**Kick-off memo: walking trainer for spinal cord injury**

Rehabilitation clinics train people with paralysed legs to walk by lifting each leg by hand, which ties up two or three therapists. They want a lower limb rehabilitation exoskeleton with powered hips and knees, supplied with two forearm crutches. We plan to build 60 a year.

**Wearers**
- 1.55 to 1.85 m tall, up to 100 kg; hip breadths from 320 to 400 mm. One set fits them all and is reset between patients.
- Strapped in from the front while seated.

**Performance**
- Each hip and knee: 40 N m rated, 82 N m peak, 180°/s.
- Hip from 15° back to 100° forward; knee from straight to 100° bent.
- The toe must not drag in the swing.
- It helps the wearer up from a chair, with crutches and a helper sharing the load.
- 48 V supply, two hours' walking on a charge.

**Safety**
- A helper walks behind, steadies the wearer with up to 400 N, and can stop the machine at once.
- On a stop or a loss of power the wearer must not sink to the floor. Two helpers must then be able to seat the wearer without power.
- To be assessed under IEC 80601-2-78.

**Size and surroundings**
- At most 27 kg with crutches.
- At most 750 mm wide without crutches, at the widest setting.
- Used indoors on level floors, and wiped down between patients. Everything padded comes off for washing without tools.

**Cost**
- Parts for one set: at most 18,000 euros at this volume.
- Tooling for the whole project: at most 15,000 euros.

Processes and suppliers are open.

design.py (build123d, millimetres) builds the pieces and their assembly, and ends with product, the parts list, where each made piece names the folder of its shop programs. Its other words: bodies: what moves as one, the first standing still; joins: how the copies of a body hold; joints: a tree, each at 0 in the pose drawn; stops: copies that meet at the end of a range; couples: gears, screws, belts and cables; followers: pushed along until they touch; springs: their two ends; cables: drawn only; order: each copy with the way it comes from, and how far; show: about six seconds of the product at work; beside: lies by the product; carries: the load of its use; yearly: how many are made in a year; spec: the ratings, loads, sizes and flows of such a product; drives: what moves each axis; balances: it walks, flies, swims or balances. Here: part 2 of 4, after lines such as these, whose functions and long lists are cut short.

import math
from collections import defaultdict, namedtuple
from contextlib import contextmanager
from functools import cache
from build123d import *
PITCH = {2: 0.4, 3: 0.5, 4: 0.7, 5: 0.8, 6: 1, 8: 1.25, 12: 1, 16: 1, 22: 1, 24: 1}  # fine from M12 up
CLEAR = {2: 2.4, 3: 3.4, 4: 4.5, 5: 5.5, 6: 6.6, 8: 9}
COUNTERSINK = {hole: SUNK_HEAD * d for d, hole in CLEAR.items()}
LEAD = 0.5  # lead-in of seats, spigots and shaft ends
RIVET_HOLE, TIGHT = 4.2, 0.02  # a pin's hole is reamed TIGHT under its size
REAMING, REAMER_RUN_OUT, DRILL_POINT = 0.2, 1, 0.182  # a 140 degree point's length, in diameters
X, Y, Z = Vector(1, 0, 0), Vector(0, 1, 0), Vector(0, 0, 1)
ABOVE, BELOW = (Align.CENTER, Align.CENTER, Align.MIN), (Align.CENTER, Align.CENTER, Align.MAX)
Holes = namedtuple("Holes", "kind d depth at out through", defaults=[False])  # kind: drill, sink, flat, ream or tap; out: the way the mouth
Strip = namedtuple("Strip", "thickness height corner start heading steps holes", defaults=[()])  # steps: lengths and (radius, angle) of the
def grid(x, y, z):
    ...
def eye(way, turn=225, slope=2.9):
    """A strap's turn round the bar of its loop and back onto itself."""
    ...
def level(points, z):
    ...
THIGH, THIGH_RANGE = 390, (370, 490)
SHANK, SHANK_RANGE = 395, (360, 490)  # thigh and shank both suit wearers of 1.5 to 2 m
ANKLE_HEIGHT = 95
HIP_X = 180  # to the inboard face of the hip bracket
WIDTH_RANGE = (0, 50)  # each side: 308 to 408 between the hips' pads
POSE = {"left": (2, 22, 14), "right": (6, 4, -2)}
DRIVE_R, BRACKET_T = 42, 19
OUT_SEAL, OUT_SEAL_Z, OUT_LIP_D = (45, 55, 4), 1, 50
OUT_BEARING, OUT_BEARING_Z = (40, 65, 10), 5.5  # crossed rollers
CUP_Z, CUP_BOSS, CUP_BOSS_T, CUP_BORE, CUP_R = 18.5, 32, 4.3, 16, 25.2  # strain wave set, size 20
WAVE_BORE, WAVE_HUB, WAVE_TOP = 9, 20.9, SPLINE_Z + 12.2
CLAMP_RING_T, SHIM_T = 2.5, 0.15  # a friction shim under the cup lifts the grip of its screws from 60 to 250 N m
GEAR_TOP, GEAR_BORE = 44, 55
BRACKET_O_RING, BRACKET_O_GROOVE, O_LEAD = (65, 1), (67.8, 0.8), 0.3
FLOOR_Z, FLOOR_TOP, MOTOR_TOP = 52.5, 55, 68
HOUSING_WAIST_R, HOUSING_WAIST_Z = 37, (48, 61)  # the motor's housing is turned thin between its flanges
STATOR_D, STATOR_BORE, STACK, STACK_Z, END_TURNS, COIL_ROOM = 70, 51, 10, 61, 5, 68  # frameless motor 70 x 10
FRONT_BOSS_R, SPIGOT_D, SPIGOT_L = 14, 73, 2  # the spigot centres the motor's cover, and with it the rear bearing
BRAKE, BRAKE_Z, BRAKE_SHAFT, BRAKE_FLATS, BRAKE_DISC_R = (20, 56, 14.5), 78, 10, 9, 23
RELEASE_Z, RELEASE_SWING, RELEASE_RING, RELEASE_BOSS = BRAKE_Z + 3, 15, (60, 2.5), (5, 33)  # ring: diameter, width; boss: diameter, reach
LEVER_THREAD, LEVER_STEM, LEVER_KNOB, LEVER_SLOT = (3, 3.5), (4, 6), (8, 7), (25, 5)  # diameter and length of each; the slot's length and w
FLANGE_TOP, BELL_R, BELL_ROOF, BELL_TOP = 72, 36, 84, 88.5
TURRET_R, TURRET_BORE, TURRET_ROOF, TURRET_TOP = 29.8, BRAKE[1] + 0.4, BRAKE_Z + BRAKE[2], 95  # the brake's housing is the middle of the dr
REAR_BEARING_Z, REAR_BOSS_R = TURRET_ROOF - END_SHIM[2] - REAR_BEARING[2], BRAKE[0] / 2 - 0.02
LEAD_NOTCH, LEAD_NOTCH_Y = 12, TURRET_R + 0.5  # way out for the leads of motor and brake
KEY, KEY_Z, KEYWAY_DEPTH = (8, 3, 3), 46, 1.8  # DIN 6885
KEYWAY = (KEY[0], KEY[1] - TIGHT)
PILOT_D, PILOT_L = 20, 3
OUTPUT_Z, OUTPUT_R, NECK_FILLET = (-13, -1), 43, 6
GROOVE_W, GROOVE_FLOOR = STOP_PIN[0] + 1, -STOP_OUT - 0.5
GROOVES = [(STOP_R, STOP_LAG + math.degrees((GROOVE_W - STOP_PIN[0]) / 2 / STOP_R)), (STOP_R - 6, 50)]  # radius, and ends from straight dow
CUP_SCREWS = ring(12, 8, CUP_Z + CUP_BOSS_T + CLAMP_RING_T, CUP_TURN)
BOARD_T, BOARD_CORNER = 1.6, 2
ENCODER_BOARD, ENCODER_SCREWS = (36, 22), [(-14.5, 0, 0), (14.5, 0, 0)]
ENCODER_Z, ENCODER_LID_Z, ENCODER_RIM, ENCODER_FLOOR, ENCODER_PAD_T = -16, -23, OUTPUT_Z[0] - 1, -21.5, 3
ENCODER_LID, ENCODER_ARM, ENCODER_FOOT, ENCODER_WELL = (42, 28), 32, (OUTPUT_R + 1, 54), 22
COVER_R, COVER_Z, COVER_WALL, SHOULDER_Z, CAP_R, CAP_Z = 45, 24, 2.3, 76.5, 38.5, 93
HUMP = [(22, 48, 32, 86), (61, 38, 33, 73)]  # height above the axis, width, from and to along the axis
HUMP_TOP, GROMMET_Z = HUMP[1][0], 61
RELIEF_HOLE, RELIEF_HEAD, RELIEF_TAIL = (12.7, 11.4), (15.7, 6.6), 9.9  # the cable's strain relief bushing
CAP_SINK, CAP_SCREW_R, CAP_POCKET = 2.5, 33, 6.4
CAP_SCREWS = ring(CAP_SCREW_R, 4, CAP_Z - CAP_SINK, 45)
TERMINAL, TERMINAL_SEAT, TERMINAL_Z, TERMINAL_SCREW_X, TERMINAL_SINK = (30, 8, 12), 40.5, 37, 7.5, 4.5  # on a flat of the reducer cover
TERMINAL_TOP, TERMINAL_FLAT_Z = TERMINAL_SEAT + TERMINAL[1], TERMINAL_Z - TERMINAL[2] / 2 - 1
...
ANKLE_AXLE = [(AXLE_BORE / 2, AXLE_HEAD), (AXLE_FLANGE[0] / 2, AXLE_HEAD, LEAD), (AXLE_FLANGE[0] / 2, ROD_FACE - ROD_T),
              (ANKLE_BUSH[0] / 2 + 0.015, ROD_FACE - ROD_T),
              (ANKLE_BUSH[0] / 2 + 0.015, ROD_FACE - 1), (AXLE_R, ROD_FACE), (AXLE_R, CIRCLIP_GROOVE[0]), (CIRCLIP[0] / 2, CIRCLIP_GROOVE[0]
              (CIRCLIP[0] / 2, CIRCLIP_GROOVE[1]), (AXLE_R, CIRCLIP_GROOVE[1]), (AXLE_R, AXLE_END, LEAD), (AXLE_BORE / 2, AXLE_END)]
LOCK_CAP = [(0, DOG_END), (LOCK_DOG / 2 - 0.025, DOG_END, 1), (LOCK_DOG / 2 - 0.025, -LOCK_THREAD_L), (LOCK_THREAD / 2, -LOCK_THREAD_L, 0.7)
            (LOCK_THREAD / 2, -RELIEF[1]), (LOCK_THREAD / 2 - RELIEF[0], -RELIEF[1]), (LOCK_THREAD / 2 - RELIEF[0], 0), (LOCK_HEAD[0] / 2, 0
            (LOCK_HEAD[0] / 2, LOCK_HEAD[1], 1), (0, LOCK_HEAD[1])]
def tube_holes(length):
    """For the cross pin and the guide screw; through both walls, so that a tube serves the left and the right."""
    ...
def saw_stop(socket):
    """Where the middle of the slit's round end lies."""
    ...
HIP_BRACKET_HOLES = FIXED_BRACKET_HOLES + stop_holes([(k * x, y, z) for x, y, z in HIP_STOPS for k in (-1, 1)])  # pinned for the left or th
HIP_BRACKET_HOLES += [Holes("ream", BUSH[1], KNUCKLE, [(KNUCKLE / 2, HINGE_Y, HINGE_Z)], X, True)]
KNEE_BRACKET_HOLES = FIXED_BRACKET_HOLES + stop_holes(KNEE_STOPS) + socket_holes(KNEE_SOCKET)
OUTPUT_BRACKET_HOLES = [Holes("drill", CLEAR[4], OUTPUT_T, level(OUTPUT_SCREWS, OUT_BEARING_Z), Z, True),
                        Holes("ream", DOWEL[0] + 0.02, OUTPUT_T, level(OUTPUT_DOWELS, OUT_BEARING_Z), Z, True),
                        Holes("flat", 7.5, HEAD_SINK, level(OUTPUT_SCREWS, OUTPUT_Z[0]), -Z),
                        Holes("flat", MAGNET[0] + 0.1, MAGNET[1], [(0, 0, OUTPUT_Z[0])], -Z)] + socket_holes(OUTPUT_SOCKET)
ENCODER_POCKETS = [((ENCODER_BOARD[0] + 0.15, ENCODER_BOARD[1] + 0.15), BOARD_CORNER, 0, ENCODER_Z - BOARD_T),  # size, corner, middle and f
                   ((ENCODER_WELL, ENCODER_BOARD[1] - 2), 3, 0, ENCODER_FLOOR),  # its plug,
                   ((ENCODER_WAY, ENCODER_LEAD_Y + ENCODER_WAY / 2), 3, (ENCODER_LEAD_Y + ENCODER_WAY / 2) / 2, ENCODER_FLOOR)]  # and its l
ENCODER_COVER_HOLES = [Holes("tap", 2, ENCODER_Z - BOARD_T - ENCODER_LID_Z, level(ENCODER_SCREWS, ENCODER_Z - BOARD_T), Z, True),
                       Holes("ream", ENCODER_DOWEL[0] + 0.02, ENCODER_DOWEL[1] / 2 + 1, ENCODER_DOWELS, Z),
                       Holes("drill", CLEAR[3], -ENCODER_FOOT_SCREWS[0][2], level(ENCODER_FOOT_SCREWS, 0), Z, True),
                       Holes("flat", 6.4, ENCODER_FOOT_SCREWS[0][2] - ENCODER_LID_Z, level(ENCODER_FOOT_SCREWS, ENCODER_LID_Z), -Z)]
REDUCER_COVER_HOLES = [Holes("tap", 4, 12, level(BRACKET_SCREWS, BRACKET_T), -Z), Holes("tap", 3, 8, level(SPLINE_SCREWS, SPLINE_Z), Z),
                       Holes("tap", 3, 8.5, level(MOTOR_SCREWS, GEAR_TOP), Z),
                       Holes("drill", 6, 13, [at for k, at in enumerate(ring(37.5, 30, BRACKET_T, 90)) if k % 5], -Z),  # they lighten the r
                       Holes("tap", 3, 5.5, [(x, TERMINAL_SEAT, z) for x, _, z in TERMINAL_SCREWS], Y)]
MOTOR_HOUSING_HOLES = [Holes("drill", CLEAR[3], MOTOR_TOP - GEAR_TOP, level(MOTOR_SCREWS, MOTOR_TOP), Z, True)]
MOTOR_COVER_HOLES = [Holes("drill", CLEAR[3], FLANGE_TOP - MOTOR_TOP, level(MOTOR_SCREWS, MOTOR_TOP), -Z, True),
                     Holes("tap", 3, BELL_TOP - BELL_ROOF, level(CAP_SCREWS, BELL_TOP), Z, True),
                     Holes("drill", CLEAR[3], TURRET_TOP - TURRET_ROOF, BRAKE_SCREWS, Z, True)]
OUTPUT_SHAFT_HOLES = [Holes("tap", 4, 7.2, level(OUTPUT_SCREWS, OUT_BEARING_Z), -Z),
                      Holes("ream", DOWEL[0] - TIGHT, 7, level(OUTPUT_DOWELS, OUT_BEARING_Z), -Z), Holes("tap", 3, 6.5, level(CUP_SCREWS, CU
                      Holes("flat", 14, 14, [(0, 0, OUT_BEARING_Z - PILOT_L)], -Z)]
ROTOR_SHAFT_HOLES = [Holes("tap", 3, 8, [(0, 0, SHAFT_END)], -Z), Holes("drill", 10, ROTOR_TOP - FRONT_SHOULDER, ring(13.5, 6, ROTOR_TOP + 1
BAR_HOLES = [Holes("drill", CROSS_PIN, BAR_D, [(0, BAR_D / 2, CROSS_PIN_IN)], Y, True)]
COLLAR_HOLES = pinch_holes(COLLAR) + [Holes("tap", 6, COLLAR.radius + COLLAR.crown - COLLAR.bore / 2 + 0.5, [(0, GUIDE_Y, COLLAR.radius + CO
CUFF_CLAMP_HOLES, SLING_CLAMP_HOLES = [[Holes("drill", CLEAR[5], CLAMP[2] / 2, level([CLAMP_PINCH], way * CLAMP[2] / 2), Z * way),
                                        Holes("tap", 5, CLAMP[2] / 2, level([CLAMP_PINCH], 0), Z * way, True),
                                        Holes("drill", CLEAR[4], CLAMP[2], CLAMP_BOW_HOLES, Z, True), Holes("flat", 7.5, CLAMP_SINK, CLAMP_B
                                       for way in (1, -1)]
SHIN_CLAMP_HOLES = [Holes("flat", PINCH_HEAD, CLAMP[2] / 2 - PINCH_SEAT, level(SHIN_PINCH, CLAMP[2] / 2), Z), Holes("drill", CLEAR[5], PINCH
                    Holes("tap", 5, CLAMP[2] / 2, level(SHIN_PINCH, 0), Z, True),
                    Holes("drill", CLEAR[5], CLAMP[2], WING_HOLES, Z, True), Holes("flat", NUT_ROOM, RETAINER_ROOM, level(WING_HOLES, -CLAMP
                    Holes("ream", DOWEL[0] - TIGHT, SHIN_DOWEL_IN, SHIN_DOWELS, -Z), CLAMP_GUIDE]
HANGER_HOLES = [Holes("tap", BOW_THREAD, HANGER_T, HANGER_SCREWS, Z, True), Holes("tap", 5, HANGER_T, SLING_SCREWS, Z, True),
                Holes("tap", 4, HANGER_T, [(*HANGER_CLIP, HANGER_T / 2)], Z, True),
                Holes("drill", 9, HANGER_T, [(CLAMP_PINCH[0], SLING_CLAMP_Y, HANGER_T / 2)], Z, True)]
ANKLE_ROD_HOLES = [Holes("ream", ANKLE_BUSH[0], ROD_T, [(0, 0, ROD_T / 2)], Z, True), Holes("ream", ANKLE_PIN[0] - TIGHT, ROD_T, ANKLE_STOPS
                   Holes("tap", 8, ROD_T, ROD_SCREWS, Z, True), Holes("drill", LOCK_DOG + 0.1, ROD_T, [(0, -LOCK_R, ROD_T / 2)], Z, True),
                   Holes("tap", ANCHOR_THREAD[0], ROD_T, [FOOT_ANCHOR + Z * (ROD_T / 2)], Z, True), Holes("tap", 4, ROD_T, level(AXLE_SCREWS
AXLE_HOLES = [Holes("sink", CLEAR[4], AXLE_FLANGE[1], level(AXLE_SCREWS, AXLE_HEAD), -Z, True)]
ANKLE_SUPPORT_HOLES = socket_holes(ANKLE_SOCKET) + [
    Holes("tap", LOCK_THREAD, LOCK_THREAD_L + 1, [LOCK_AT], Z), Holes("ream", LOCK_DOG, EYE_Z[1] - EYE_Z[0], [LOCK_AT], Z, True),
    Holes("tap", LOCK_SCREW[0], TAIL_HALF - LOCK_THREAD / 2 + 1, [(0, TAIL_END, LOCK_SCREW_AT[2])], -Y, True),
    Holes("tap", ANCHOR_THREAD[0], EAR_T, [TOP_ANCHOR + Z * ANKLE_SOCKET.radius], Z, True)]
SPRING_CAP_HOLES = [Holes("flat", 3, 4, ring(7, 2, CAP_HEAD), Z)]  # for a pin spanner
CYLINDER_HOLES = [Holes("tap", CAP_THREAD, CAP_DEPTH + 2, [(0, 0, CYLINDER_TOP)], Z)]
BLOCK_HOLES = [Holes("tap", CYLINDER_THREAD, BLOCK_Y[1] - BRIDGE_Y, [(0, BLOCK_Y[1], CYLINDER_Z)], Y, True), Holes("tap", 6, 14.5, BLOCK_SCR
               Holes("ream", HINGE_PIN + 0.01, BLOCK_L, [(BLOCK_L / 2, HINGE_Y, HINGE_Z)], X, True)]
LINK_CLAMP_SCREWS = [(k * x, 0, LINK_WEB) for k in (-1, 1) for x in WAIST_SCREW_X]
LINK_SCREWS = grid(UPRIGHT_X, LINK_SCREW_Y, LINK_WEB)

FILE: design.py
LINK_HOLES = [Holes("tap", 8, LINK_WEB, LINK_CLAMP_SCREWS, Z, True), Holes("drill", CLEAR[6], LINK_WEB, LINK_SCREWS, Z, True),
              Holes("flat", 11, LINK_SINK, LINK_SCREWS, Z),
              Holes("tap", 4, 7, [(k * KEEPER_X + x, y, LINK[2]) for k in (-1, 1) for x, y, _ in KEEPER_SCREWS], Z)]
LINK_POCKET, LINK_POCKET_R = (114, 40, 8), 8
HANDLE_HOLES = [Holes("tap", 8, 18, [(k * UPRIGHT_X, 0, 0) for k in (-1, 1)], -Y)]
UPRIGHT_HOLES = [Holes(kind, d, UPRIGHT, [(0, -UPRIGHT / 2, z) for z in heights], -Y, True)
                 for kind, d, heights in (("sink", CLEAR[8], [HANDLE_Z]), ("tap", 6, [HINGE_Y - LINK_SCREW_Y, HINGE_Y + LINK_SCREW_Y]),
                                          ("drill", CLEAR[5], [TRUNK_Z - TRUNK_SCREW_Y, TRUNK_Z + TRUNK_SCREW_Y]))]
# Holes from the side lighten each upright: a hip's peak torque bends it with 94 MPa there
UPRIGHT_HOLES += [Holes("drill", 14, UPRIGHT, [(UPRIGHT / 2, 0, TRUNK_Z - TRUNK_SCREW_Y + 18 * k) for k in range(-3, 5) if k], X, True)]
WAIST_SIDE, WAIST_REAR = WAIST_BACK - WAIST_BEND - WAIST_FRONT, HIP_X - WAIST_T - WAIST_BEND - WAIST_END
WAIST_BAR = Strip(WAIST_T, WAIST_H, 6, (HIP_X - WAIST_T / 2, WAIST_FRONT), 90, [WAIST_SIDE, (WAIST_BEND + WAIST_T / 2, 90), WAIST_REAR])
WAIST_SLOT_X = (WAIST_SCREW_X[0] - WIDTH_RANGE[1] + (WAIST_SLOT - 8) / 2, WAIST_SCREW_X[1] - WIDTH_RANGE[0] - (WAIST_SLOT - 8) / 2)
WAIST_BAR_HOLES = [Holes("drill", CLEAR[6], WAIST_T, [(HIP_X, x, y - HINGE_Y) for x, y, _ in BLOCK_SCREWS], X, True),
                   Holes("tap", 4, WAIST_T, [(HIP_X, WAIST_CLIP[0], k * WAIST_CLIP[1]) for k in (-1, 1)], X, True)]
STANDOFFS = [(x + a, y + b, 0) for (x, y, *_), screws in [(MAIN_AT, MAIN_SCREWS)] + [(at, DRIVER_SCREWS) for at in DRIVER_AT] for a, b, _ in screws]
TRUNK_SCREWS = grid(UPRIGHT_X, TRUNK_SCREW_Y, 0)
BOX_PLATE_HOLES = [Holes("ream", 4.2, BOX_PLATE_T, STANDOFFS, Z, True), Holes("ream", 6.4, BOX_PLATE_T, TRUNK_SCREWS, Z, True)]


def guide_slot(lengths, tube, socket):
    """The ends of a bar's groove, from the bar's lower end, for the shortest and the longest setting."""
    screw, play = -OUTPUT_SOCKET.floor + tube - GUIDE_Y, (GUIDE_SLOT - GUIDE_DOG) / 2
    return lengths[0] - screw - socket.floor + play, lengths[1] - screw - socket.floor - play


def clamp_slot(length):
    """The ends of a tube's groove, from its upper end: a cuff clamp is set anywhere between socket and collar."""
    return OUTPUT_SOCKET.floor - OUTPUT_SOCKET.mouth + CLAMP[1] / 2, length - COLLAR_HALF - CLAMP[1] / 2


def foot_strap(rise):
    """A loop across the sole plate and over the shoe, whose ends lap on top with hook and loop."""
    half, small, large, rise = SOLE_W / 2 + STRAP_T / 2 + 1, 3, 40, rise - SOLE_T - STRAP_T
    return Strip(STRAP_T, FOOT_STRAP_W, 6, (half - large, rise - LAP), 180,
                 [2 * (half - large), (large, 90), rise - LAP - large - small + STRAP_T / 2, (small, 90), 2 * (half - small), (small, 90),
                  rise - large - small + STRAP_T / 2, (large, 90), 2 * (half - large)],
                 [(4, half - small + k * FOOT_RIVET, 0, RIVET_HOLE) for k in (-1, 1)])


THIGH_SLOT, SHANK_SLOT = guide_slot(THIGH_RANGE, THIGH_TUBE, KNEE_SOCKET), guide_slot(SHANK_RANGE, SHANK_TUBE, ANKLE_SOCKET)
INSTEP_STRAP, TOE_STRAP = foot_strap(INSTEP_RISE), foot_strap(TOE_RISE)
TIE_TURN, TIE_R = 55, 6
TIE_SLOPE = (INSTEP_RISE - TOE_RISE - 2 * TIE_R * (1 - math.cos(math.radians(TIE_TURN)))) / math.sin(math.radians(TIE_TURN))
TIE_STRAP = Strip(STRAP_T, 25, 6, (INSTEP_X + 15, INSTEP_RISE + STRAP_T), 180, [15 + FOOT_STRAP_W / 2, (TIE_R, TIE_TURN), TIE_SLOPE, (TIE_R, -TIE_TURN), 34])
HEEL_R = SOLE_W / 2 - 6 - HEEL_FLAT / 2
HEEL_X = HEEL_TAB_X - SHELL_T / 2
HEEL_CUP = Strip(SHELL_T, 42, 9, (HEEL_X - HEEL_R - 10, -HEEL_R - HEEL_FLAT / 2), 0, [10, (HEEL_R, 90), HEEL_FLAT, (HEEL_R, 90), 10],
                 [(2, HEEL_FLAT / 2, up, RIVET_HOLE) for up in HEEL_RIVETS])
# Each belt ends in a pad, and slides over a tongue that is sewn to the left one. A tab is sewn to the outer end of each pad, turns back round the buckle,
# and closes on itself anywhere along its tape. Each side draws in or lets out by 60: 865 to 1105 round the inside, for trunks from 150 to 290 deep
BELLY_PAD = Strip(BELLY_T, 108, 8, (BELT_END, BELLY_FRONT), 0, [BELT_FLAT - BELT_END, (BELLY_R, BELLY_TURN), BELLY_TAIL])
TONGUE_IN = (BELT_T + TONGUE_T) / 2
BELT_TONGUE = Strip(TONGUE_T, BELLY_PAD.height, 8, (BELT_FLAT, BELT_FRONT + TONGUE_IN), 180, [2 * BELT_FLAT, (BELT_R - TONGUE_IN, -70), (40, -10), 9])
TAB_EYE, TAB_EYE_L, TAB_TAIL, TAPE_START = eye(1, 210, 2.4), 5.1, 8, BUCKLE_HALF + 6
TAB_END = Vector(BELT_FLAT, BELT_FRONT + BELT_R) + Vector(TAB_TAIL, -TAB_R).rotate(Axis.Z, TAB_TURN)
BELT_TAB = Strip(STRAP_T, TAB_H, 5, (TAB_END.X, TAB_END.Y), 180 + TAB_TURN,
                 [TAB_TAIL, (TAB_R, -TAB_TURN), BELT_FLAT - BUCKLE_HALF, *TAB_EYE, BELT_FLAT - BUCKLE_HALF - TAB_EYE_L, (TAB_R + TAPE_LAP, TAB_TURN), TAB_TAIL])
INNER_TAPE, OUTER_TAPE = [Strip(TAPE[2], TAPE[1], 4, (TAPE_START, TAB_FRONT - lift), 0, [BELT_FLAT - TAPE_START, (TAB_R + lift, TAB_TURN), TAB_TAIL])
                          for lift in ((TAPE_LAP - TAPE[2]) / 2, (TAPE_LAP + TAPE[2]) / 2)]
TREADS = {"Heel tread": (INSTEP_X + FOOT_STRAP_W / 2 + 2, HEEL), "Arch tread": (TOE_STRAP_X + FOOT_STRAP_W / 2 + 2, INSTEP_X - FOOT_STRAP_W / 2 - 2)}
TOE_L = TOE_X - TOE
TOE_PLANE = Pos(TOE_X, 0, 0) * Rot(0, TOE_ANGLE, 0)  # the underside of the raised toe
TOE_CREASE = TOE_X - (SOLE_T * math.cos(math.radians(TOE_ANGLE)) - TOE_T) / math.sin(math.radians(TOE_ANGLE))  # where its upper face begins
FOREARM_END = Pos(0, CRUTCH_BEND_R, CRUTCH_BEND_Z) * Rot(-CRUTCH_BEND, 0, 0) * Pos(0, -CRUTCH_BEND_R, FOREARM)
CRUTCH_TUBE_HOLES = [Holes("drill", CRUTCH_HOLE, CRUTCH_D, [(CRUTCH_D / 2, 0, z) for z in CRUTCH_HOLES], X, True),
                     Holes("drill", RIVET_HOLE, CRUTCH_D, [(CRUTCH_D / 2, 0, GRIP_RIVET), tuple((FOREARM_END * Pos(CRUTCH_D / 2, 0, ARM_CUFF_RIVET)).position)],
                           X, True)]
CRUTCH_LEG_HOLES = [Holes("drill", CRUTCH_HOLE, LEG_D, [(LEG_D / 2, 0, CRUTCH_HOLES[0])], X, True)]


# ================================================================ Features that several pieces share
def mouths(points, out):
    return [Location(Plane(Vector(p), z_dir=out)) for p in points]


def cut_holes(groups):
    """Cuts each group of holes; blind threads and reamed holes have the drill's run-out under them."""
    for kind, d, depth, at, out, through in groups:
        with Locations(*mouths(at, out)):
            Cylinder(d / 2, depth, align=BELOW, mode=Mode.SUBTRACT)
            if kind == "sink":
                Cone(d / 2, COUNTERSINK[d] / 2, (COUNTERSINK[d] - d) / 2, align=BELOW, mode=Mode.SUBTRACT)
            if kind == "tap" and not through:
                Cylinder((d - PITCH[d]) / 2, depth + 2 * PITCH[d], align=BELOW, mode=Mode.SUBTRACT)
            if kind == "ream" and not through:
                drill = round(d - REAMING, 1)
                Cylinder(drill / 2, depth + REAMER_RUN_OUT, align=BELOW, mode=Mode.SUBTRACT)
                with Locations((0, 0, -depth - REAMER_RUN_OUT)):
                    Cone(0, drill / 2, DRILL_POINT * drill, align=BELOW, mode=Mode.SUBTRACT)


def cut_seat(at, out, d, depth, lead=LEAD):
    """A flat-bottomed seat with its lead-in."""
    with Locations(*mouths([at], out)):
        Cylinder(d / 2, depth, align=BELOW, mode=Mode.SUBTRACT)
        Cone(d / 2, d / 2 + lead, lead, align=BELOW, mode=Mode.SUBTRACT)


def chamfered(outline):
    """The corners of a turned outline, with each chamfer as its two ends."""
    corners = []
    for k, (r, z, *size) in enumerate(outline):
        for other in (outline[k - 1], outline[(k + 1) % len(outline)]) if size else [None]:
            step = size[0] / math.dist((r, z), other[:2]) if size else 0
            corners.append((r + (other[0] - r) * step, z + (other[1] - z) * step) if size else (r, z))
    return corners


def half_section(outline):
    with BuildSketch(Plane.XZ) as section:
        Polygon(*chamfered(outline), align=None)
    return section.sketch


def annulus(inner, outer, z):
    with BuildSketch(Plane.XY.offset(z)) as face:
        Circle(outer)
        Circle(inner, mode=Mode.SUBTRACT)
    return face.sketch


def socket_outline(socket):
    """Round in front, with a square lug behind for the pinch screws."""
    lug = socket.bore / 2 + LUG
    with BuildSketch(Plane((0, socket.root, socket.centre), x_dir=X, z_dir=Y)) as outline:
        if socket.crown:
            with Locations((lug, socket.radius)):
                Rectangle(lug + socket.radius, 2 * socket.radius + socket.crown, align=(Align.MAX, Align.MAX))
            fillet(outline.vertices().group_by(Axis.X)[0], socket.radius)
            fillet(outline.vertices().group_by(Axis.X)[-1], 2)
        else:
            with BuildLine():
                FilletPolyline((0, socket.radius), (lug, socket.radius), (lug, -socket.radius), (0, -socket.radius), radius=2)
                CenterArc((0, 0), socket.radius, 90, 180)
            make_face()
        if socket.ear:
            with Locations((0, -socket.radius)):
                Rectangle(socket.radius + socket.ear + 1, EAR_T, align=(Align.MAX, Align.MIN))
            fillet([v for v in outline.vertices() if -socket.radius < v.X < -1], NECK_FILLET)
    return outline.sketch


def slit_outline(socket):
    x, y, z = saw_stop(socket)
    with BuildSketch(Plane.XY.offset(z)) as outline:
        with Locations((x, (y + socket.mouth) / 2)):
            SlotCenterToCenter(abs(socket.mouth - y), SAW_D, rotation=90)
    return outline.sketch


def add_socket(socket):
    out = Y * math.copysign(1, socket.mouth)
    extrude(socket_outline(socket), abs(socket.mouth - socket.root), dir=out)
    cut_seat((0, socket.mouth, socket.centre), out, socket.bore, abs(socket.mouth - socket.floor))
    extrude(slit_outline(socket), SLIT / 2, both=True, mode=Mode.SUBTRACT)


def tangent(radius, point, way):
    """Where a line from the point touches a circle about the origin."""
    angle = math.atan2(point[1], point[0]) + way * math.acos(radius / math.hypot(*point))
    return radius * math.cos(angle), radius * math.sin(angle)


def walk(strip):
    """The place and heading at the start of each step of a strip, and at its end."""
    at, heading = Vector(*strip.start), strip.heading
    marks = [(at, X.rotate(Axis.Z, heading))]
    for step in strip.steps:
        along = marks[-1][1]
        if isinstance(step, tuple):
            spoke = along.rotate(Axis.Z, -math.copysign(90, step[1])) * step[0]
            at, heading = at - spoke + spoke.rotate(Axis.Z, step[1]), heading + step[1]
        else:
            at = at + along * step
        marks.append((at, X.rotate(Axis.Z, heading)))
    return marks


def strip_holes(strip):
    """The middle of each hole of a strip, with its axis and diameter."""
    marks = walk(strip)
    return [(marks[k][0] + marks[k][1] * along + Z * up, Z.cross(marks[k][1]), d) for k, along, up, d in strip.holes]


def formed(strip):
    """A strip of even thickness, bent about z, with round corners and holes in its flats."""
    marks = walk(strip)
    with BuildPart() as part:
        with BuildSketch():
            with BuildLine():
                faces = [[at + Z.cross(along) * (way * strip.thickness / 2) for at, along in marks] for way in (-1, 1)]
                for face in faces:
                    for k, step in enumerate(strip.steps):
                        if isinstance(step, tuple):
                            TangentArc(face[k], face[k + 1], tangent=marks[k][1])
                        else:
                            Line(face[k], face[k + 1])
                Line(faces[0][0], faces[1][0])
                Line(faces[0][-1], faces[1][-1])
            make_face()
        extrude(amount=strip.height / 2, both=True)
        corners = [marks[k][0] + Z * (way * strip.height / 2) for k in (0, -1) for way in (-1, 1)]
        fillet([e for e in part.edges() if any((e.center() - c).length < 0.01 for c in corners)], strip.corner)
        for at, axis, d in strip_holes(strip):
            with Locations(*mouths([at], axis)):
                Cylinder(d / 2, strip.thickness + 0.2, mode=Mode.SUBTRACT)
    return part.part


def right_hand(piece):
    with BuildPart() as part:
        add(piece)
        mirror(about=Plane.YZ, mode=Mode.REPLACE)
    return part.part


# ================================================================ Drive
def cut_bearing_seats():
    mouth = BRACKET_T - BRACKET_O_GROOVE[1]
    cut_holes([Holes("flat", *BRACKET_O_GROOVE, [(0, 0, BRACKET_T)], Z)])
    cut_seat((0, 0, mouth), Z, OUT_BEARING[1], mouth - OUT_BEARING_Z, O_LEAD)
    cut_seat((0, 0, OUT_BEARING_Z), Z, OUT_SEAL[1], OUT_BEARING_Z - OUT_SEAL_Z)
    Cylinder(OUT_LIP_D / 2, OUT_SEAL_Z, align=ABOVE, mode=Mode.SUBTRACT)


def make_hip_bracket():
    with BuildPart() as part:
        with BuildSketch() as outline:
            Circle(DRIVE_R)
            Rectangle(KNUCKLE, KNUCKLE_TOP, align=(Align.CENTER, Align.MIN))
            fillet([v for v in outline.vertices() if 0 < v.Y < DRIVE_R], 30)
        extrude(amount=BRACKET_T)
        with Locations((0, SHELF_Y, 0)):
            Box(SHELF_W, KNUCKLE_TOP - SHELF_Y, SHELF_Z, align=(Align.CENTER, Align.MIN, Align.MIN))
        with Locations((0, KNUCKLE_RELIEF, 0)):  # clears the waist bar as the leg swings out
            Box(KNUCKLE, KNUCKLE_TOP, HINGE_Z - KNUCKLE_R, align=(Align.CENTER, Align.MIN, Align.MIN), mode=Mode.SUBTRACT)
        chamfer(part.edges().filter_by(Axis.X).group_by(Axis.Y)[-1].sort_by(Axis.Z)[0], KNUCKLE_CHAMFER)
        with BuildSketch(Plane.XY.offset(BRACKET_T)):
            with Locations((0, HIP_POCKET[2])):
                RectangleRounded(*HIP_POCKET[:2], HIP_POCKET_R)
        extrude(amount=-HIP_POCKET[3], mode=Mode.SUBTRACT)
        cut_bearing_seats()
        cut_holes(HIP_BRACKET_HOLES)
    return part.part


@cache
def make_knee_bracket_left():
    front, rear = (-KNEE_SOCKET.radius - 3, KNEE_SOCKET.root), (KNEE_SOCKET.bore / 2 + LUG + 2, KNEE_SOCKET.root)
    with BuildPart() as part:
        with BuildSketch():
            Circle(DRIVE_R)
            Polygon(tangent(DRIVE_R, rear, -1), rear, front, tangent(DRIVE_R, front, 1), (0, 0), align=None)
        extrude(amount=BRACKET_T)
        add_socket(KNEE_SOCKET)
        cut_bearing_seats()
        cut_holes(KNEE_BRACKET_HOLES)
    return part.part


def make_knee_bracket_right():
    return right_hand(make_knee_bracket_left())


@cache
def make_output_bracket_left():
    socket = OUTPUT_SOCKET
    with BuildPart() as part:
        with BuildSketch(Plane.XY.offset(OUTPUT_Z[0])) as outline:
            Circle(OUTPUT_R)
            with Locations((-socket.radius, socket.root)):
                Rectangle(socket.radius + socket.bore / 2 + LUG, -socket.root, align=Align.MIN)
            fillet([v for v in outline.vertices() if socket.root + 1 < v.Y < -1], NECK_FILLET)
        extrude(amount=OUTPUT_Z[1] - OUTPUT_Z[0])
        for radius, end in GROOVES:
            with BuildSketch(Plane.XY.offset(GROOVE_FLOOR)):
                with BuildLine(mode=Mode.PRIVATE):
                    path = CenterArc((0, 0), radius, end - 90, 360 - 2 * end)
                SlotArc(path, GROOVE_W)
            extrude(amount=OUTPUT_Z[1] - GROOVE_FLOOR, dir=Z, mode=Mode.SUBTRACT)
        with Locations((0, 0, OUTPUT_Z[1])):  # the hub carries the seal's lip and clamps the bearing's inner ring
            Cylinder(OUT_SEAL[0] / 2, OUT_BEARING_Z - OUTPUT_Z[1], align=ABOVE)
        chamfer(part.edges().group_by(Axis.Z)[-1], LEAD)
        cut_seat((0, 0, OUT_BEARING_Z), Z, PILOT_D, PILOT_L + 1)
        add_socket(socket)
        cut_holes(OUTPUT_BRACKET_HOLES)
    return part.part


def make_output_bracket_right():
    return right_hand(make_output_bracket_left())


def make_reducer_cover():
    with BuildPart() as part:
        revolve(half_section(REDUCER_COVER), Axis.Z)
        with Locations((0, TERMINAL_SEAT, TERMINAL_FLAT_Z)):
            Box(TERMINAL[0], TERMINAL[1], GEAR_TOP - TERMINAL_FLAT_Z, align=(Align.CENTER, Align.MIN, Align.MIN), mode=Mode.SUBTRACT)
        cut_holes(REDUCER_COVER_HOLES)
    return part.part


def make_motor_housing():
    with BuildPart() as part:
        revolve(half_section(MOTOR_HOUSING), Axis.Z)
        extrude(annulus(FRONT_BOSS_R, COIL_ROOM / 2, FLOOR_TOP), STACK_Z - FLOOR_TOP, mode=Mode.SUBTRACT)  # room for the end windings
        extrude(annulus(HOUSING_WAIST_R, DRIVE_R, HOUSING_WAIST_Z[0]), HOUSING_WAIST_Z[1] - HOUSING_WAIST_Z[0], mode=Mode.SUBTRACT)
        cut_holes(MOTOR_HOUSING_HOLES)
    return part.part


def cut_lever_slot():
    with BuildSketch(Plane.XZ.offset(REAR_BOSS_R + 1)) as slot:
        with Locations((0, RELEASE_Z)):
            SlotOverall(*LEVER_SLOT)
    extrude(slot.sketch, CAP_R, dir=-Y, mode=Mode.SUBTRACT)


def make_motor_cover():
    with BuildPart() as part:
        revolve(half_section(MOTOR_COVER), Axis.Z)
        extrude(annulus(REAR_BOSS_R, TURRET_BORE / 2, REAR_BEARING_Z), TURRET_ROOF - REAR_BEARING_Z, mode=Mode.SUBTRACT)  # the brake sits on the bearing's boss
        with BuildSketch(Plane.XY.offset(BELL_TOP)):
            with Locations((0, LEAD_NOTCH_Y + BELL_R / 2)):
                SlotOverall(BELL_R, LEAD_NOTCH, rotation=90)
        extrude(amount=FLANGE_TOP + 1 - BELL_TOP, mode=Mode.SUBTRACT)
        cut_lever_slot()
        cut_holes(MOTOR_COVER_HOLES)
    return part.part


def make_output_shaft():
    with BuildPart() as part:
        revolve(half_section(OUTPUT_SHAFT), Axis.Z)
        cut_holes(OUTPUT_SHAFT_HOLES)
    return part.part

def make_rotor_shaft():
    with BuildPart() as part:
        revolve(half_section(ROTOR_SHAFT), Axis.Z)
        with BuildSketch(Plane((0, WAVE_BORE / 2 - KEYWAY_DEPTH, KEY_Z), x_dir=Z, z_dir=Y)):
            SlotOverall(*KEYWAY)
        extrude(amount=KEYWAY_DEPTH, mode=Mode.SUBTRACT)
        for way, side in ((1, Align.MIN), (-1, Align.MAX)):  # the brake's hub slides on two flats
            with Locations((0, way * (BRAKE_FLATS / 2 - 0.02), BRAKE_Z)):
                Box(BRAKE_SHAFT, 2, REAR_BEARING_Z - BRAKE_Z, align=(Align.CENTER, side, Align.MIN), mode=Mode.SUBTRACT)
        cut_holes(ROTOR_SHAFT_HOLES)
    return part.part


def make_clamp_ring():
    with BuildPart() as part:
        extrude(annulus(CUP_BORE / 2, CUP_BOSS / 2, 0), CLAMP_RING_T)
        cut_holes([Holes("drill", CLEAR[3], CLAMP_RING_T, level(CUP_SCREWS, CLAMP_RING_T), Z, True)])
    return part.part


def hump_sections(wall):
    sections = []
    for k, (y, length, start, end) in enumerate(HUMP):
        with BuildSketch(Plane((0, y - k * wall, (start + end) / 2), x_dir=Z, z_dir=Y)) as section:
            RectangleRounded(end - start - 2 * wall, length - 2 * wall, 7 - wall)
        sections.append(section.sketch)
    return sections


def barrel_section(gap):
    r, shoulder, cap, rim = COVER_R + gap, SHOULDER_Z + gap, CAP_R + gap, CAP_Z - 1.5
    with BuildSketch(Plane.XZ) as section:
        Polygon((0, BRACKET_T), (r, BRACKET_T), (r, shoulder), (cap, shoulder), (cap, rim), (TURRET_R + 1, CAP_Z), (0, CAP_Z), align=None)
        fillet([v for v in section.vertices() if (v.X, v.Y) in ((r, shoulder), (cap, rim))], 4)
    return section.sketch


def make_joint_cover():
    """A barrel with a smaller, crowned end cap; a slot on top lets it slide on past the terminal block and its leads."""
    room = [(0, BRACKET_T), (COVER_R + 1, BRACKET_T), (COVER_R + 1, COVER_Z), (COVER_R - COVER_WALL, COVER_Z), (COVER_R - COVER_WALL, FLANGE_TOP + 2.2, 0.4),
            (BELL_R + 0.5, FLANGE_TOP + 2.2), (BELL_R + 0.5, BELL_TOP), (TURRET_R + 0.3, BELL_TOP), (TURRET_R + 0.3, CAP_Z), (0, CAP_Z)]
    with BuildPart() as part:
        revolve(barrel_section(0), Axis.Z)
        with Locations(*mouths(HOOD_POSTS, Y)):
            Cylinder(POST_R, HOOD_SEAT - BELL_R, align=BELOW)
        revolve(half_section(room), Axis.Z, mode=Mode.SUBTRACT)
        for width, end in ((TERMINAL[0] + 1, GEAR_TOP), (LEAD_NOTCH, SHOULDER_Z + 1.5)):
            with Locations((0, LEAD_NOTCH_Y, COVER_Z)):
                Box(width, COVER_R, end - COVER_Z, align=(Align.CENTER, Align.MIN, Align.MIN), mode=Mode.SUBTRACT)
        with BuildSketch(Plane.XY.offset(CAP_Z)):  # the screw heads' pockets open toward the brake's housing
            with PolarLocations(CAP_SCREW_R - CAP_POCKET / 2, len(CAP_SCREWS), 45):
                SlotCenterToCenter(CAP_POCKET, CAP_POCKET)
        extrude(amount=-CAP_SINK, mode=Mode.SUBTRACT)
        cut_lever_slot()
        cut_holes([Holes("drill", CLEAR[3], CAP_Z - BELL_TOP, level(CAP_SCREWS, CAP_Z), Z), Holes("drill", 4, HOOD_SEAT - BELL_R, HOOD_POSTS, Y)])
    return part.part


def make_terminal_hood():
    """The hump on top of a drive: it sits on the barrel like a saddle, and comes off with the cable to bare the plugs."""
    start, top = BRACKET_T + 0.5, TUNNEL[1] + TUNNEL_WALL
    with BuildPart() as part:
        loft(hump_sections(0))
        fillet(part.edges().group_by(Axis.Y)[-1], 3)
        with BuildSketch(Plane.XY.offset(start)):  # a tunnel over the encoder's lead
            with Locations((0, top)):
                RectangleRounded(TUNNEL[0] + 2 * TUNNEL_WALL, top - HUMP[0][0], TUNNEL_WALL, align=(Align.CENTER, Align.MAX))
        extrude(amount=TERMINAL_Z - start)
        loft(hump_sections(COVER_WALL), mode=Mode.SUBTRACT)
        with Locations((0, 0, start)):
            Box(*TUNNEL, GEAR_TOP - start, align=(Align.CENTER, Align.MIN, Align.MIN), mode=Mode.SUBTRACT)
        revolve(barrel_section(HOOD_SEAM), Axis.Z, mode=Mode.SUBTRACT)
        with Locations(*mouths(HOOD_POSTS, Y)):
            Cylinder(POST_R, HUMP_TOP - 1 - HOOD_SEAT, align=ABOVE)
        cut_holes([Holes("drill", CLEAR[3], HUMP_TOP - HOOD_SEAT, HOOD_SCREWS, Y)])
        with BuildSketch(Plane((0, HUMP_TOP, GROMMET_Z), x_dir=X, z_dir=Y)):
            Circle(RELIEF_HOLE[0] / 2)
            Rectangle(*RELIEF_HOLE, mode=Mode.INTERSECT)
        extrude(amount=-COVER_WALL, mode=Mode.SUBTRACT)
    return part.part


def encoder_outline(end):
    """The encoder cover's outline, as far as a height above the axis."""
    x, y = ENCODER_LID[0] / 2, ENCODER_LID[1] / 2
    neck = x - (x - ENCODER_ARM / 2) * (end - y) / (ENCODER_FOOT[1] - y)
    with BuildSketch() as outline:
        Polygon((x, -y), (x, y), (neck, end), (-neck, end), (-x, y), (-x, -y), align=None)
        fillet(outline.vertices(), 5)
    return outline.sketch


def make_encoder_cover():
    """Stands on two dowels, reaches over the output bracket, and holds the joint's encoder board on the axis in a close pocket."""
    with BuildPart() as part:
        extrude(encoder_outline(ENCODER_FOOT[1]), ENCODER_LID_Z)
        with Locations((0, ENCODER_FOOT[0], ENCODER_RIM)):
            Box(ENCODER_LID[0], 2 * OUTPUT_R, -ENCODER_RIM, align=(Align.CENTER, Align.MAX, Align.MIN), mode=Mode.SUBTRACT)
        for (length, width), radius, y, floor in ENCODER_POCKETS:
            with BuildSketch(Plane.XY.offset(floor)):
                with Locations((0, y)):
                    RectangleRounded(length, width, radius)
            extrude(amount=-floor, mode=Mode.SUBTRACT)
        cut_holes(ENCODER_COVER_HOLES)
    return part.part


def make_encoder_pad():
    with BuildPart() as part:
        extrude(encoder_outline(ENCODER_FOOT[0]), -ENCODER_PAD_T)
    return part.part


def board(size, screws, hole):
    with BuildPart() as part:
        with BuildSketch():
            RectangleRounded(*size, BOARD_CORNER)
        extrude(amount=BOARD_T)
        cut_holes([Holes("drill", hole, BOARD_T, level(screws, BOARD_T), Z, True)])
    return part.part


def make_encoder_board():
    return board(ENCODER_BOARD, ENCODER_SCREWS, 2.2)


def make_driver_board():
    return board(DRIVER_BOARD, DRIVER_SCREWS, 3.2)


def make_main_board():
    return board(MAIN_BOARD, MAIN_SCREWS, 3.2)


# ================================================================ Thigh and shank
def tube(d, wall, length):
    with BuildPart() as part:
        extrude(annulus(d / 2 - wall, d / 2, 0), length)
    return part.part


def grooved_tube(d, wall, length, slot, depth, holes):
    with BuildPart() as part:
        extrude(annulus(d / 2 - wall, d / 2, 0), length)
        with BuildSketch(Plane((0, d / 2 - depth, sum(slot) / 2), x_dir=Z, z_dir=Y)):
            SlotCenterToCenter(slot[1] - slot[0], GUIDE_SLOT)
        extrude(amount=depth, mode=Mode.SUBTRACT)
        cut_holes(holes)
    return part.part


def make_thigh_tube():
    return grooved_tube(TUBE_D, TUBE_WALL, THIGH_TUBE, clamp_slot(THIGH_TUBE), TUBE_GROOVE, tube_holes(THIGH_TUBE))


def make_shank_tube():
    return grooved_tube(TUBE_D, TUBE_WALL, SHANK_TUBE, clamp_slot(SHANK_TUBE), TUBE_GROOVE, tube_holes(SHANK_TUBE))


def make_thigh_bar():
    return grooved_tube(BAR_D, BAR_WALL, THIGH_BAR, THIGH_SLOT, GUIDE_DEPTH, BAR_HOLES)


def make_shank_bar():
    return grooved_tube(BAR_D, BAR_WALL, SHANK_BAR, SHANK_SLOT, GUIDE_DEPTH, BAR_HOLES)


@cache
def make_length_collar_left():
    with BuildPart() as part:
        extrude(socket_outline(COLLAR), 2 * COLLAR_HALF, dir=Y)
        cut_seat((0, COLLAR_HALF, 0), Y, COLLAR.bore, COLLAR_HALF)
        cut_seat((0, -COLLAR_HALF, 0), -Y, COLLAR_BORE, COLLAR_HALF)
        Box(COLLAR.bore, 2 * COLLAR_HALF, SLIT, align=(Align.MIN, Align.CENTER, Align.CENTER), mode=Mode.SUBTRACT)
        cut_holes(COLLAR_HOLES)
    return part.part


def make_length_collar_right():
    return right_hand(make_length_collar_left())


def tube_clamp(holes):
    with BuildPart() as part:
        with BuildSketch(Plane.XZ):
            RectangleRounded(CLAMP[0], CLAMP[2], CLAMP_CORNER)
        extrude(amount=CLAMP[1] / 2, both=True)
        for way in (-1, 1):
            cut_seat((0, way * CLAMP[1] / 2, 0), Y * way, OUTPUT_SOCKET.bore, CLAMP[1] / 2)
        Box(CLAMP[0], CLAMP[1], SLIT, align=(Align.MAX, Align.CENTER, Align.CENTER), mode=Mode.SUBTRACT)
        cut_holes(holes)
    return part.part


def make_cuff_clamp():
    return tube_clamp(CUFF_CLAMP_HOLES)


def make_sling_clamp():
    return tube_clamp(SLING_CLAMP_HOLES)


def make_shin_clamp():
    return tube_clamp(SHIN_CLAMP_HOLES)


def hanger_outline():
    x, top = CLAMP[0] / 2, SLING_CLAMP_Y + CLAMP[1] / 2
    with BuildSketch() as outline:
        Polygon((-x, top), (-x, top - CLAMP[1]), (-21, SLING_Y - 5), (22, SLING_Y - 14), (HANGER_CLIP[0] + 18, HANGER_CLIP[1]), (x, top), align=None)
        fillet(outline.vertices(), 5)
    return outline.sketch


def make_sling_hanger():
    with BuildPart() as part:
        extrude(hanger_outline(), HANGER_T / 2, both=True)
        cut_holes(HANGER_HOLES)
    return part.part


def make_thigh_bow_left():
    return formed(THIGH_BOW)


def make_thigh_bow_right():
    return formed(THIGH_BOW_RIGHT)


def make_thigh_shell_left():
    return formed(THIGH_SHELL)


def make_thigh_shell_right():
    return formed(THIGH_SHELL_RIGHT)


def make_thigh_pad():
    return formed(THIGH_PAD)


def make_outer_strap():
    return formed(OUTER_STRAP)


def make_inner_strap():
    return formed(INNER_STRAP)


def make_loop_pad():
    return formed(LOOP_PAD)


def make_shin_bow():
    return formed(SHIN_BOW)


def make_shin_shell():
    return formed(SHIN_SHELL)


def make_shin_pad():
    return formed(SHIN_PAD)


def make_shin_strap():
    return formed(SHIN_STRAP)


def make_sling_shell():
    blank, (at, along) = formed(SLING), walk(SLING)[4]
    with BuildPart() as part:
        add(blank)
        with BuildSketch(Plane(at + along * (SLING.steps[4] / 2), x_dir=along, z_dir=Z.cross(along))):
            SlotOverall(*SLING_WINDOW)
        extrude(amount=SLING_T, both=True, mode=Mode.SUBTRACT)
    return part.part


def make_sling_cover():
    return formed(SLING_COVER)


def make_sling_pad():
    return formed(SLING_PAD)


# ================================================================ Ankle and foot
def ankle_outline():
    """The support seen along the ankle's axis: socket, ear, eye and tail."""
    socket = ANKLE_SOCKET
    front, rear = (-socket.radius, socket.root), (socket.bore / 2 + LUG, socket.root)
    with BuildSketch() as outline:
        Circle(EYE_R)
        Polygon(tangent(EYE_R, rear, -1), rear, (rear[0], socket.mouth), (front[0], socket.mouth), front, tangent(EYE_R, front, 1), (0, 0), align=None)
        with Locations((0, -LOCK_R / 2)):  # the tail swings between two pins, and holds the lock
            SlotCenterToCenter(LOCK_R, 2 * TAIL_HALF, rotation=90)
        with Locations((TOP_ANCHOR.X / 2, TOP_ANCHOR.Y)):
            SlotCenterToCenter(-TOP_ANCHOR.X, 2 * EAR_R)
        fillet([v for v in outline.vertices() if abs(abs(v.X) - TAIL_HALF) < 0.01 and -EYE_R < v.Y < 0 or abs(v.X - front[0]) < 0.01 and 0 < v.Y < socket.mouth - 1],
               NECK_FILLET)
    return outline.sketch


@cache
def make_ankle_support_left():
    socket = ANKLE_SOCKET
    with BuildPart() as part:
        with Locations((0, socket.root, EYE_Z[0])):
            Box(3 * EYE_R, socket.root - TAIL_END + 1, EYE_Z[1] - EYE_Z[0], align=(Align.CENTER, Align.MAX, Align.MIN))
        add_socket(socket)
        extrude(ankle_outline(), EYE_R, both=True, mode=Mode.INTERSECT)
        for z, out in zip(EYE_Z, (-Z, Z)):
            cut_seat((0, 0, z), out, ANKLE_BUSH[1], EYE_Z[1] - EYE_Z[0])
        cut_holes(ANKLE_SUPPORT_HOLES)
    return part.part


def make_ankle_support_right():
    return right_hand(make_ankle_support_left())


def make_ankle_rod():
    with BuildPart() as part:
        with BuildSketch() as outline:
            Circle(EYE_R)
            Polygon(tangent(EYE_R, ROD_FRONT, -1), ROD_FRONT, *[(x, ROD_BOTTOM) for x in ROD_FOOT], ROD_REAR, tangent(EYE_R, ROD_REAR, 1), align=None)
            fillet([v for v in outline.vertices() if v.Y < 0 and math.hypot(v.X, v.Y) > EYE_R + 1], 8)
        extrude(amount=ROD_T / 2, both=True)
        cut_holes(ANKLE_ROD_HOLES)
    return part.part


def make_ankle_axle():
    with BuildPart() as part:
        revolve(half_section(ANKLE_AXLE), Axis.Z)
        cut_holes(AXLE_HOLES)
    return part.part


def make_lock_cap():
    with BuildPart() as part:
        revolve(half_section(LOCK_CAP), Axis.Z)
        for way, side in ((1, Align.MIN), (-1, Align.MAX)):  # leaves a blade for finger and thumb
            with Locations((0, way * LOCK_BLADE / 2, LOCK_HEAD[1])):
                Box(LOCK_HEAD[0], LOCK_HEAD[0] / 2, LOCK_BLADE, align=(Align.CENTER, side, Align.MAX), mode=Mode.SUBTRACT)
    return part.part


def toe_spring_ends(side):
    top, foot = [at + Z * (EAR_FACE - ANCHOR_REACH) for at in (TOP_ANCHOR, FOOT_ANCHOR.rotate(Axis.Z, -POSE[side][2]))]
    over = (foot - top).normalized() * ((ANCHOR_NECK + TOE_SPRING_WIRE) / 2 + 0.05)
    return top - over, foot + over


def toe_spring_length(side):
    return round(math.dist(*toe_spring_ends(side)), 1)


def hooked_spring(length):
    r, wire = (TOE_SPRING_D - TOE_SPRING_WIRE) / 2, TOE_SPRING_WIRE / 2
    with BuildPart() as part:
        with BuildLine(Plane.XZ) as hook:
            ThreePointArc((r, r), (0, 0), (-r, r))
            RadiusArc((-r, r), (-r + wire / 2, 2 * r), 7 * r)
        with BuildSketch(Plane((r, 0, r), z_dir=Z)):
            Circle(wire)
        sweep(path=hook.line)
        split(bisect_by=Plane.XY)
        mirror(about=Plane.XY.offset(length / 2))
        extrude(annulus(r - wire, r + wire, 2 * r - wire), length - 4 * r + 2 * wire)
    return part.part


def make_toe_spring_left():
    return hooked_spring(toe_spring_length("left"))


def make_toe_spring_right():
    return hooked_spring(toe_spring_length("right"))


def sole_outline(start, end):
    """The part of the sole's outline between two places along it."""
    with BuildSketch() as outline:
        with Locations(((HEEL + TOE) / 2, 0)):
            RectangleRounded(HEEL - TOE, SOLE_W, SOLE_CORNER)
        with Locations(((start + end) / 2, 0)):
            Rectangle(end - start, SOLE_W + 2, mode=Mode.INTERSECT)
    return outline.sketch


def toe_outline():
    with BuildSketch() as outline:
        add(sole_outline(TOE, TOE + TOE_L).moved(Pos(-TOE - TOE_L, 0)))
    return outline.sketch


def sole_plan():
    """The sole, with the ledge under the rail and a tongue under the heel's tab."""
    edge, back = RAIL_Y - RAIL_T, HEEL_TAB_X + HEEL_TAB_T
    front, toe = Vector(RAIL_FOOT[0], edge), Vector(TOE + SOLE_CORNER, SOLE_CORNER - SOLE_W / 2)
    with BuildSketch() as plan:
        add(sole_outline(TOE, HEEL))
        Polygon(toe + tangent(SOLE_CORNER, tuple(front - toe), -1), front, (HEEL, edge), (HEEL, 0), align=None)
        with Locations((back / 2, 0)):
            Rectangle(back, SOLE_W - 2 * SOLE_CORNER)
        fillet([v for v in plan.vertices() if abs(v.X - HEEL) < 0.01 and v.Y > RAIL_Y], HEEL_BLEND)
        fillet(plan.vertices().group_by(Axis.Y)[0], LEDGE_CORNER)
    return plan.sketch


def sole_profile():
    """The plate from the side: raised toe, flat, and the heel's tab."""
    back, rise = HEEL_TAB_X + HEEL_TAB_T, (-X * (TOE_L + SOLE_T)).rotate(Axis.Z, -TOE_ANGLE)
    under, over = Vector(TOE_X, 0), Vector(TOE_CREASE, SOLE_T)
    with BuildSketch(Plane.XZ) as profile:
        Polygon(under + rise, under, (back, 0), (back, RAIL_TOP), (HEEL_TAB_X, RAIL_TOP), (HEEL_TAB_X, SOLE_T), over, over + rise, align=None)
        fillet([v for v in profile.vertices() if (v.X, v.Y) == (HEEL_TAB_X, SOLE_T)], TAB_ROOT)
    return profile.sketch


def rail_outline():
    """Rail and ledge from the side."""
    front = TOE_X - 3
    with BuildSketch(Plane.XZ) as outline:
        Polygon((front, SOLE_T / 2), (HEEL, SOLE_T / 2), (HEEL, LEDGE_T), (RAIL_FOOT[1], LEDGE_T), (RAIL_HEAD[1], RAIL_TOP), (RAIL_HEAD[0], RAIL_TOP),
                (RAIL_FOOT[0], LEDGE_T), (TOE_X, SOLE_T), (front, SOLE_T), align=None)
        fillet([v for v in outline.vertices() if front < v.X < HEEL], RAIL_BLEND)
    return outline.sketch


SOLE_WINDOWS = [(-6, 13, 92, 56), (-97, 17, 58, 48)]  # middle, length and width: they lighten the plate where it bears least
SOLE_RIVETS = [(x, k * FOOT_RIVET, SOLE_T) for x in (INSTEP_X, TOE_STRAP_X) for k in (-1, 1)]
SOLE_HOLES = [Holes("drill", RIVET_HOLE, SOLE_T, SOLE_RIVETS, Z, True),
              Holes("drill", RIVET_HOLE, HEEL_TAB_T, [(HEEL_TAB_X + HEEL_TAB_T, 0, HEEL_CUP_Z + up) for up in HEEL_RIVETS], X, True),
              Holes("drill", CLEAR[8], RAIL_T, [(x, RAIL_Y - RAIL_T, y + ANKLE_HEIGHT - TREAD_T) for x, y, _ in ROD_SCREWS], -Y, True)]


@cache
def make_sole_plate_left():
    edge, inboard, roots = RAIL_Y - RAIL_T, LEDGE_Y + 2 * TAB_ROOT, [(LEDGE_Y, SOLE_T), (RAIL_Y, LEDGE_T)]
    with BuildPart() as part:
        with BuildSketch(Plane.YZ) as rail:
            Polygon((edge, 0), (inboard, 0), (inboard, SOLE_T), roots[0], (LEDGE_Y, LEDGE_T), roots[1], (RAIL_Y, RAIL_TOP), (edge, RAIL_TOP), align=None)
            fillet([v for v in rail.vertices() if (v.X, v.Y) in roots], TAB_ROOT)
        extrude(amount=-TOE, both=True)
        extrude(rail_outline(), SOLE_W, both=True, mode=Mode.INTERSECT)
        extrude(sole_profile(), SOLE_W, both=True)
        extrude(sole_plan(), RAIL_TOP, dir=Z, mode=Mode.INTERSECT)
        with BuildSketch():
            for x, y, length, width in SOLE_WINDOWS:
                with Locations((x, y)):
                    SlotOverall(length, width)
        extrude(amount=SOLE_T, mode=Mode.SUBTRACT)
        cut_holes(SOLE_HOLES)
    return part.part


def make_sole_plate_right():
    return right_hand(make_sole_plate_left())


def tread(outline):
    with BuildPart() as part:
        extrude(outline, TREAD_T, dir=-Z)
    return part.part


def make_heel_tread():
    return tread(sole_outline(*TREADS["Heel tread"]))


def make_arch_tread():
    return tread(sole_outline(*TREADS["Arch tread"]))


def make_toe_tread():
    return tread(toe_outline())


def make_heel_cup():
    return formed(HEEL_CUP)


def make_instep_strap():
    return formed(INSTEP_STRAP)


def make_toe_strap():
    return formed(TOE_STRAP)


def make_tie_strap():
    return formed(TIE_STRAP)


# ================================================================ Waist
def make_waist_link():
    with BuildPart() as part:
        with BuildSketch():
            RectangleRounded(*LINK[:2], LINK_CORNER)
        extrude(amount=LINK[2])
        with Locations((0, 0, LINK_WEB)):  # the waist bars slide in this channel
            Box(LINK[0], LINK_CHANNEL, LINK[2], align=ABOVE, mode=Mode.SUBTRACT)
        with BuildSketch():
            RectangleRounded(*LINK_POCKET[:2], LINK_POCKET_R)
        extrude(amount=LINK_POCKET[2], mode=Mode.SUBTRACT)
        cut_holes(LINK_HOLES)
    return part.part


def keeper_outline():
    with BuildSketch() as outline:
        RectangleRounded(*KEEPER[:2], LINK_CORNER)
    return outline.sketch


def make_waist_keeper():
    """Closes the link's channel; the clamp screws stand in its window."""
    with BuildPart() as part:
        extrude(keeper_outline(), KEEPER[2])
        with BuildSketch():
            SlotOverall(*KEEPER_WINDOW)
        extrude(amount=KEEPER[2], mode=Mode.SUBTRACT)
        cut_holes([Holes("drill", CLEAR[4], KEEPER[2], KEEPER_SCREWS, -Z, True)])
    return part.part


def make_waist_bar():
    blank = formed(WAIST_BAR)
    with BuildPart() as part:
        add(blank)
        with BuildSketch(Plane((sum(WAIST_SLOT_X) / 2, WAIST_BACK, 0), x_dir=X, z_dir=Y)):
            SlotCenterToCenter(WAIST_SLOT_X[1] - WAIST_SLOT_X[0], WAIST_SLOT)
        extrude(amount=WAIST_T, mode=Mode.SUBTRACT)
        with BuildSketch(Plane.YZ.offset(HIP_X)):
            SlotOverall(*WAIST_WINDOW)
        extrude(amount=-WAIST_T, mode=Mode.SUBTRACT)
        cut_holes(WAIST_BAR_HOLES)
    return part.part


def make_hinge_block():
    corner = (BLOCK_L / 2, EAR_Z - CYLINDER_Z)
    touch = tangent(CYLINDER_BOSS, corner, 1)
    with BuildPart() as part:
        with BuildSketch(Plane((0, BLOCK_Y[1], CYLINDER_Z), x_dir=X, z_dir=-Y)) as plan:
            Circle(CYLINDER_BOSS)
            Polygon((-corner[0], -CYLINDER_Z), (corner[0], -CYLINDER_Z), corner, touch, (-touch[0], touch[1]), (-corner[0], corner[1]), align=None)
            fillet([v for v in plan.vertices() if abs(v.X) > FORK / 2 and v.Y > -EAR_Z], 3)
        extrude(amount=BLOCK_Y[1] - BLOCK_Y[0])
        with Locations((0, BRIDGE_Y, 0)):
            Box(FORK, BRIDGE_Y - BLOCK_Y[0], 2 * CYLINDER_Z, align=(Align.CENTER, Align.MAX, Align.MIN), mode=Mode.SUBTRACT)
        cut_holes(BLOCK_HOLES)
    return part.part

def make_spring_cylinder():
    with BuildPart() as part:
        revolve(half_section(SPRING_CYLINDER), Axis.Z)
        cut_holes(CYLINDER_HOLES)
    return part.part


def make_spring_cap():
    with BuildPart() as part:
        revolve(half_section(SPRING_CAP), Axis.Z)
        cut_holes(SPRING_CAP_HOLES)
    return part.part


def make_piston():
    with BuildPart() as part:
        revolve(half_section(PISTON), Axis.Z)
    return part.part


def make_abduction_spring():
    return tube(SPRING_D, SPRING_WIRE, SPRING_FITTED)


def make_upright():
    with BuildPart() as part:
        with BuildSketch(Plane.XY.offset(UPRIGHT_Z[0])):
            Rectangle(UPRIGHT, UPRIGHT)
        extrude(amount=UPRIGHT_Z[1] - UPRIGHT_Z[0])
        cut_holes(UPRIGHT_HOLES)
    return part.part


def make_handle():
    with BuildPart() as part:
        with BuildLine() as path:
            Line((UPRIGHT_X, 0), (UPRIGHT_X, HANDLE_LEG))
            CenterArc((0, HANDLE_LEG), UPRIGHT_X, 0, 180)
            Line((-UPRIGHT_X, HANDLE_LEG), (-UPRIGHT_X, 0))
        with BuildSketch(Plane((UPRIGHT_X, 0, 0), z_dir=Y)):
            Circle(HANDLE_D / 2)
        sweep(path=path.line)
        cut_holes(HANDLE_HOLES)
    return part.part


# ================================================================ Trunk support
def apron_outline(size):
    """The tongue that hangs from the back of the trunk support."""
    width, drop, relief = size
    with BuildSketch() as outline:
        with Locations((0, -TRUNK_H / 2)):
            Rectangle(width, drop, align=(Align.CENTER, Align.MAX))
        fillet(outline.vertices().group_by(Axis.Y)[0], APRON_CORNER)
        if relief:
            with Locations(*[(k * width / 2, -TRUNK_H / 2 - relief) for k in (-1, 1)]):
                Circle(relief, mode=Mode.SUBTRACT)
    return outline.sketch


def with_apron(strip, size):
    blank, back = formed(strip), walk(strip)[2][0].Y
    with BuildPart() as part:
        add(blank)
        extrude(Plane.XZ.offset(-back) * apron_outline(size), strip.thickness / 2, both=True)
    return part.part


def make_trunk_shell():
    blank = with_apron(TRUNK_SHELL, SHELL_APRON)
    with BuildPart() as part:
        add(blank)
        with BuildSketch(Plane.XZ.offset(-TRUNK_BACK)):
            with Locations(*[(0, height) for height in TRUNK_WINDOWS]):
                SlotOverall(*TRUNK_WINDOW)
        extrude(amount=TRUNK_T, mode=Mode.SUBTRACT)
    return part.part


def make_trunk_pad():
    return with_apron(TRUNK_PAD, PAD_APRON)


def make_trunk_lining():
    return with_apron(TRUNK_LINING, PAD_APRON)


def make_upper_band():
    return formed(UPPER_BAND)


def make_band_tail():
    return formed(BAND_TAIL)


def make_belt():
    return formed(BELT)


def make_belly_pad():
    return formed(BELLY_PAD)


def make_belt_tongue():
    return formed(BELT_TONGUE)


def make_belt_tab():
    return formed(BELT_TAB)


# ================================================================ Electrical box
def box_plate_outline():
    with BuildSketch() as outline:
        RectangleRounded(*BOX[:2], BOX_CORNER)
        with Locations(*BOX_SCREWS):
            Circle(CLEAR[4] / 2, mode=Mode.SUBTRACT)
    return outline.sketch


def make_box_plate():
    with BuildPart() as part:
        extrude(box_plate_outline(), BOX_PLATE_T, dir=-Z)
        cut_holes(BOX_PLATE_HOLES)
    return part.part


def make_box():
    bay = (BATTERY[0] + 1, BATTERY[1] + 0.5)
    with BuildPart() as part:
        with BuildSketch():
            RectangleRounded(*BOX[:2], BOX_CORNER)
            RectangleRounded(BOX[0] - 2 * BOX_WALL, BOX[1] - 2 * BOX_WALL, BOX_CORNER - BOX_WALL, mode=Mode.SUBTRACT)
            with Locations(*BOX_SCREWS):
                Circle(6.5)
            with Locations((0, BATTERY_Y - BATTERY[1] / 2)):  # the battery's bay
                Rectangle(bay[0] + 5, bay[1] + 2.5, align=(Align.CENTER, Align.MIN))
                Rectangle(*bay, align=(Align.CENTER, Align.MIN), mode=Mode.SUBTRACT)
        extrude(amount=BOX[2])
        for x in (0, CHARGE_AT[0]):  # ways for the battery's two leads
            with Locations((x, BATTERY_Y + BATTERY[1] / 2, BOX[2])):
                Box(12, 10, 40, align=BELOW, mode=Mode.SUBTRACT)
        with Locations(*[(0, BOX[1] / 2 - BOX_WALL, z) for z in BEAM_Z]):
            Box(2 * BOX_SCREWS[-1][0], BEAM, RIB_T, align=(Align.CENTER, Align.MAX, Align.CENTER))
        cut_holes([Holes("drill", 5, 9, BOX_SCREWS, -Z), Holes("drill", 5, 9, level(BOX_SCREWS, BOX[2]), Z),
                   Holes("drill", PANEL_HOLE, BOX_WALL, [(x, BOX[1] / 2, BUTTON_Z) for x in (STOP_X, BUTTON_X)], Y),
                   Holes("drill", SOCKET_D + 0.3, BOX_WALL, [(k * SOCKET_X, -BOX[1] / 2, SOCKET_Z) for k in (-1, 1)], -Y),
                   *[Holes("drill", SOCKET_D + 0.3, BOX_WALL, [(k * BOX[0] / 2, SOCKET_Y, SOCKET_Z)], X * k) for k in (-1, 1)]])
    return part.part
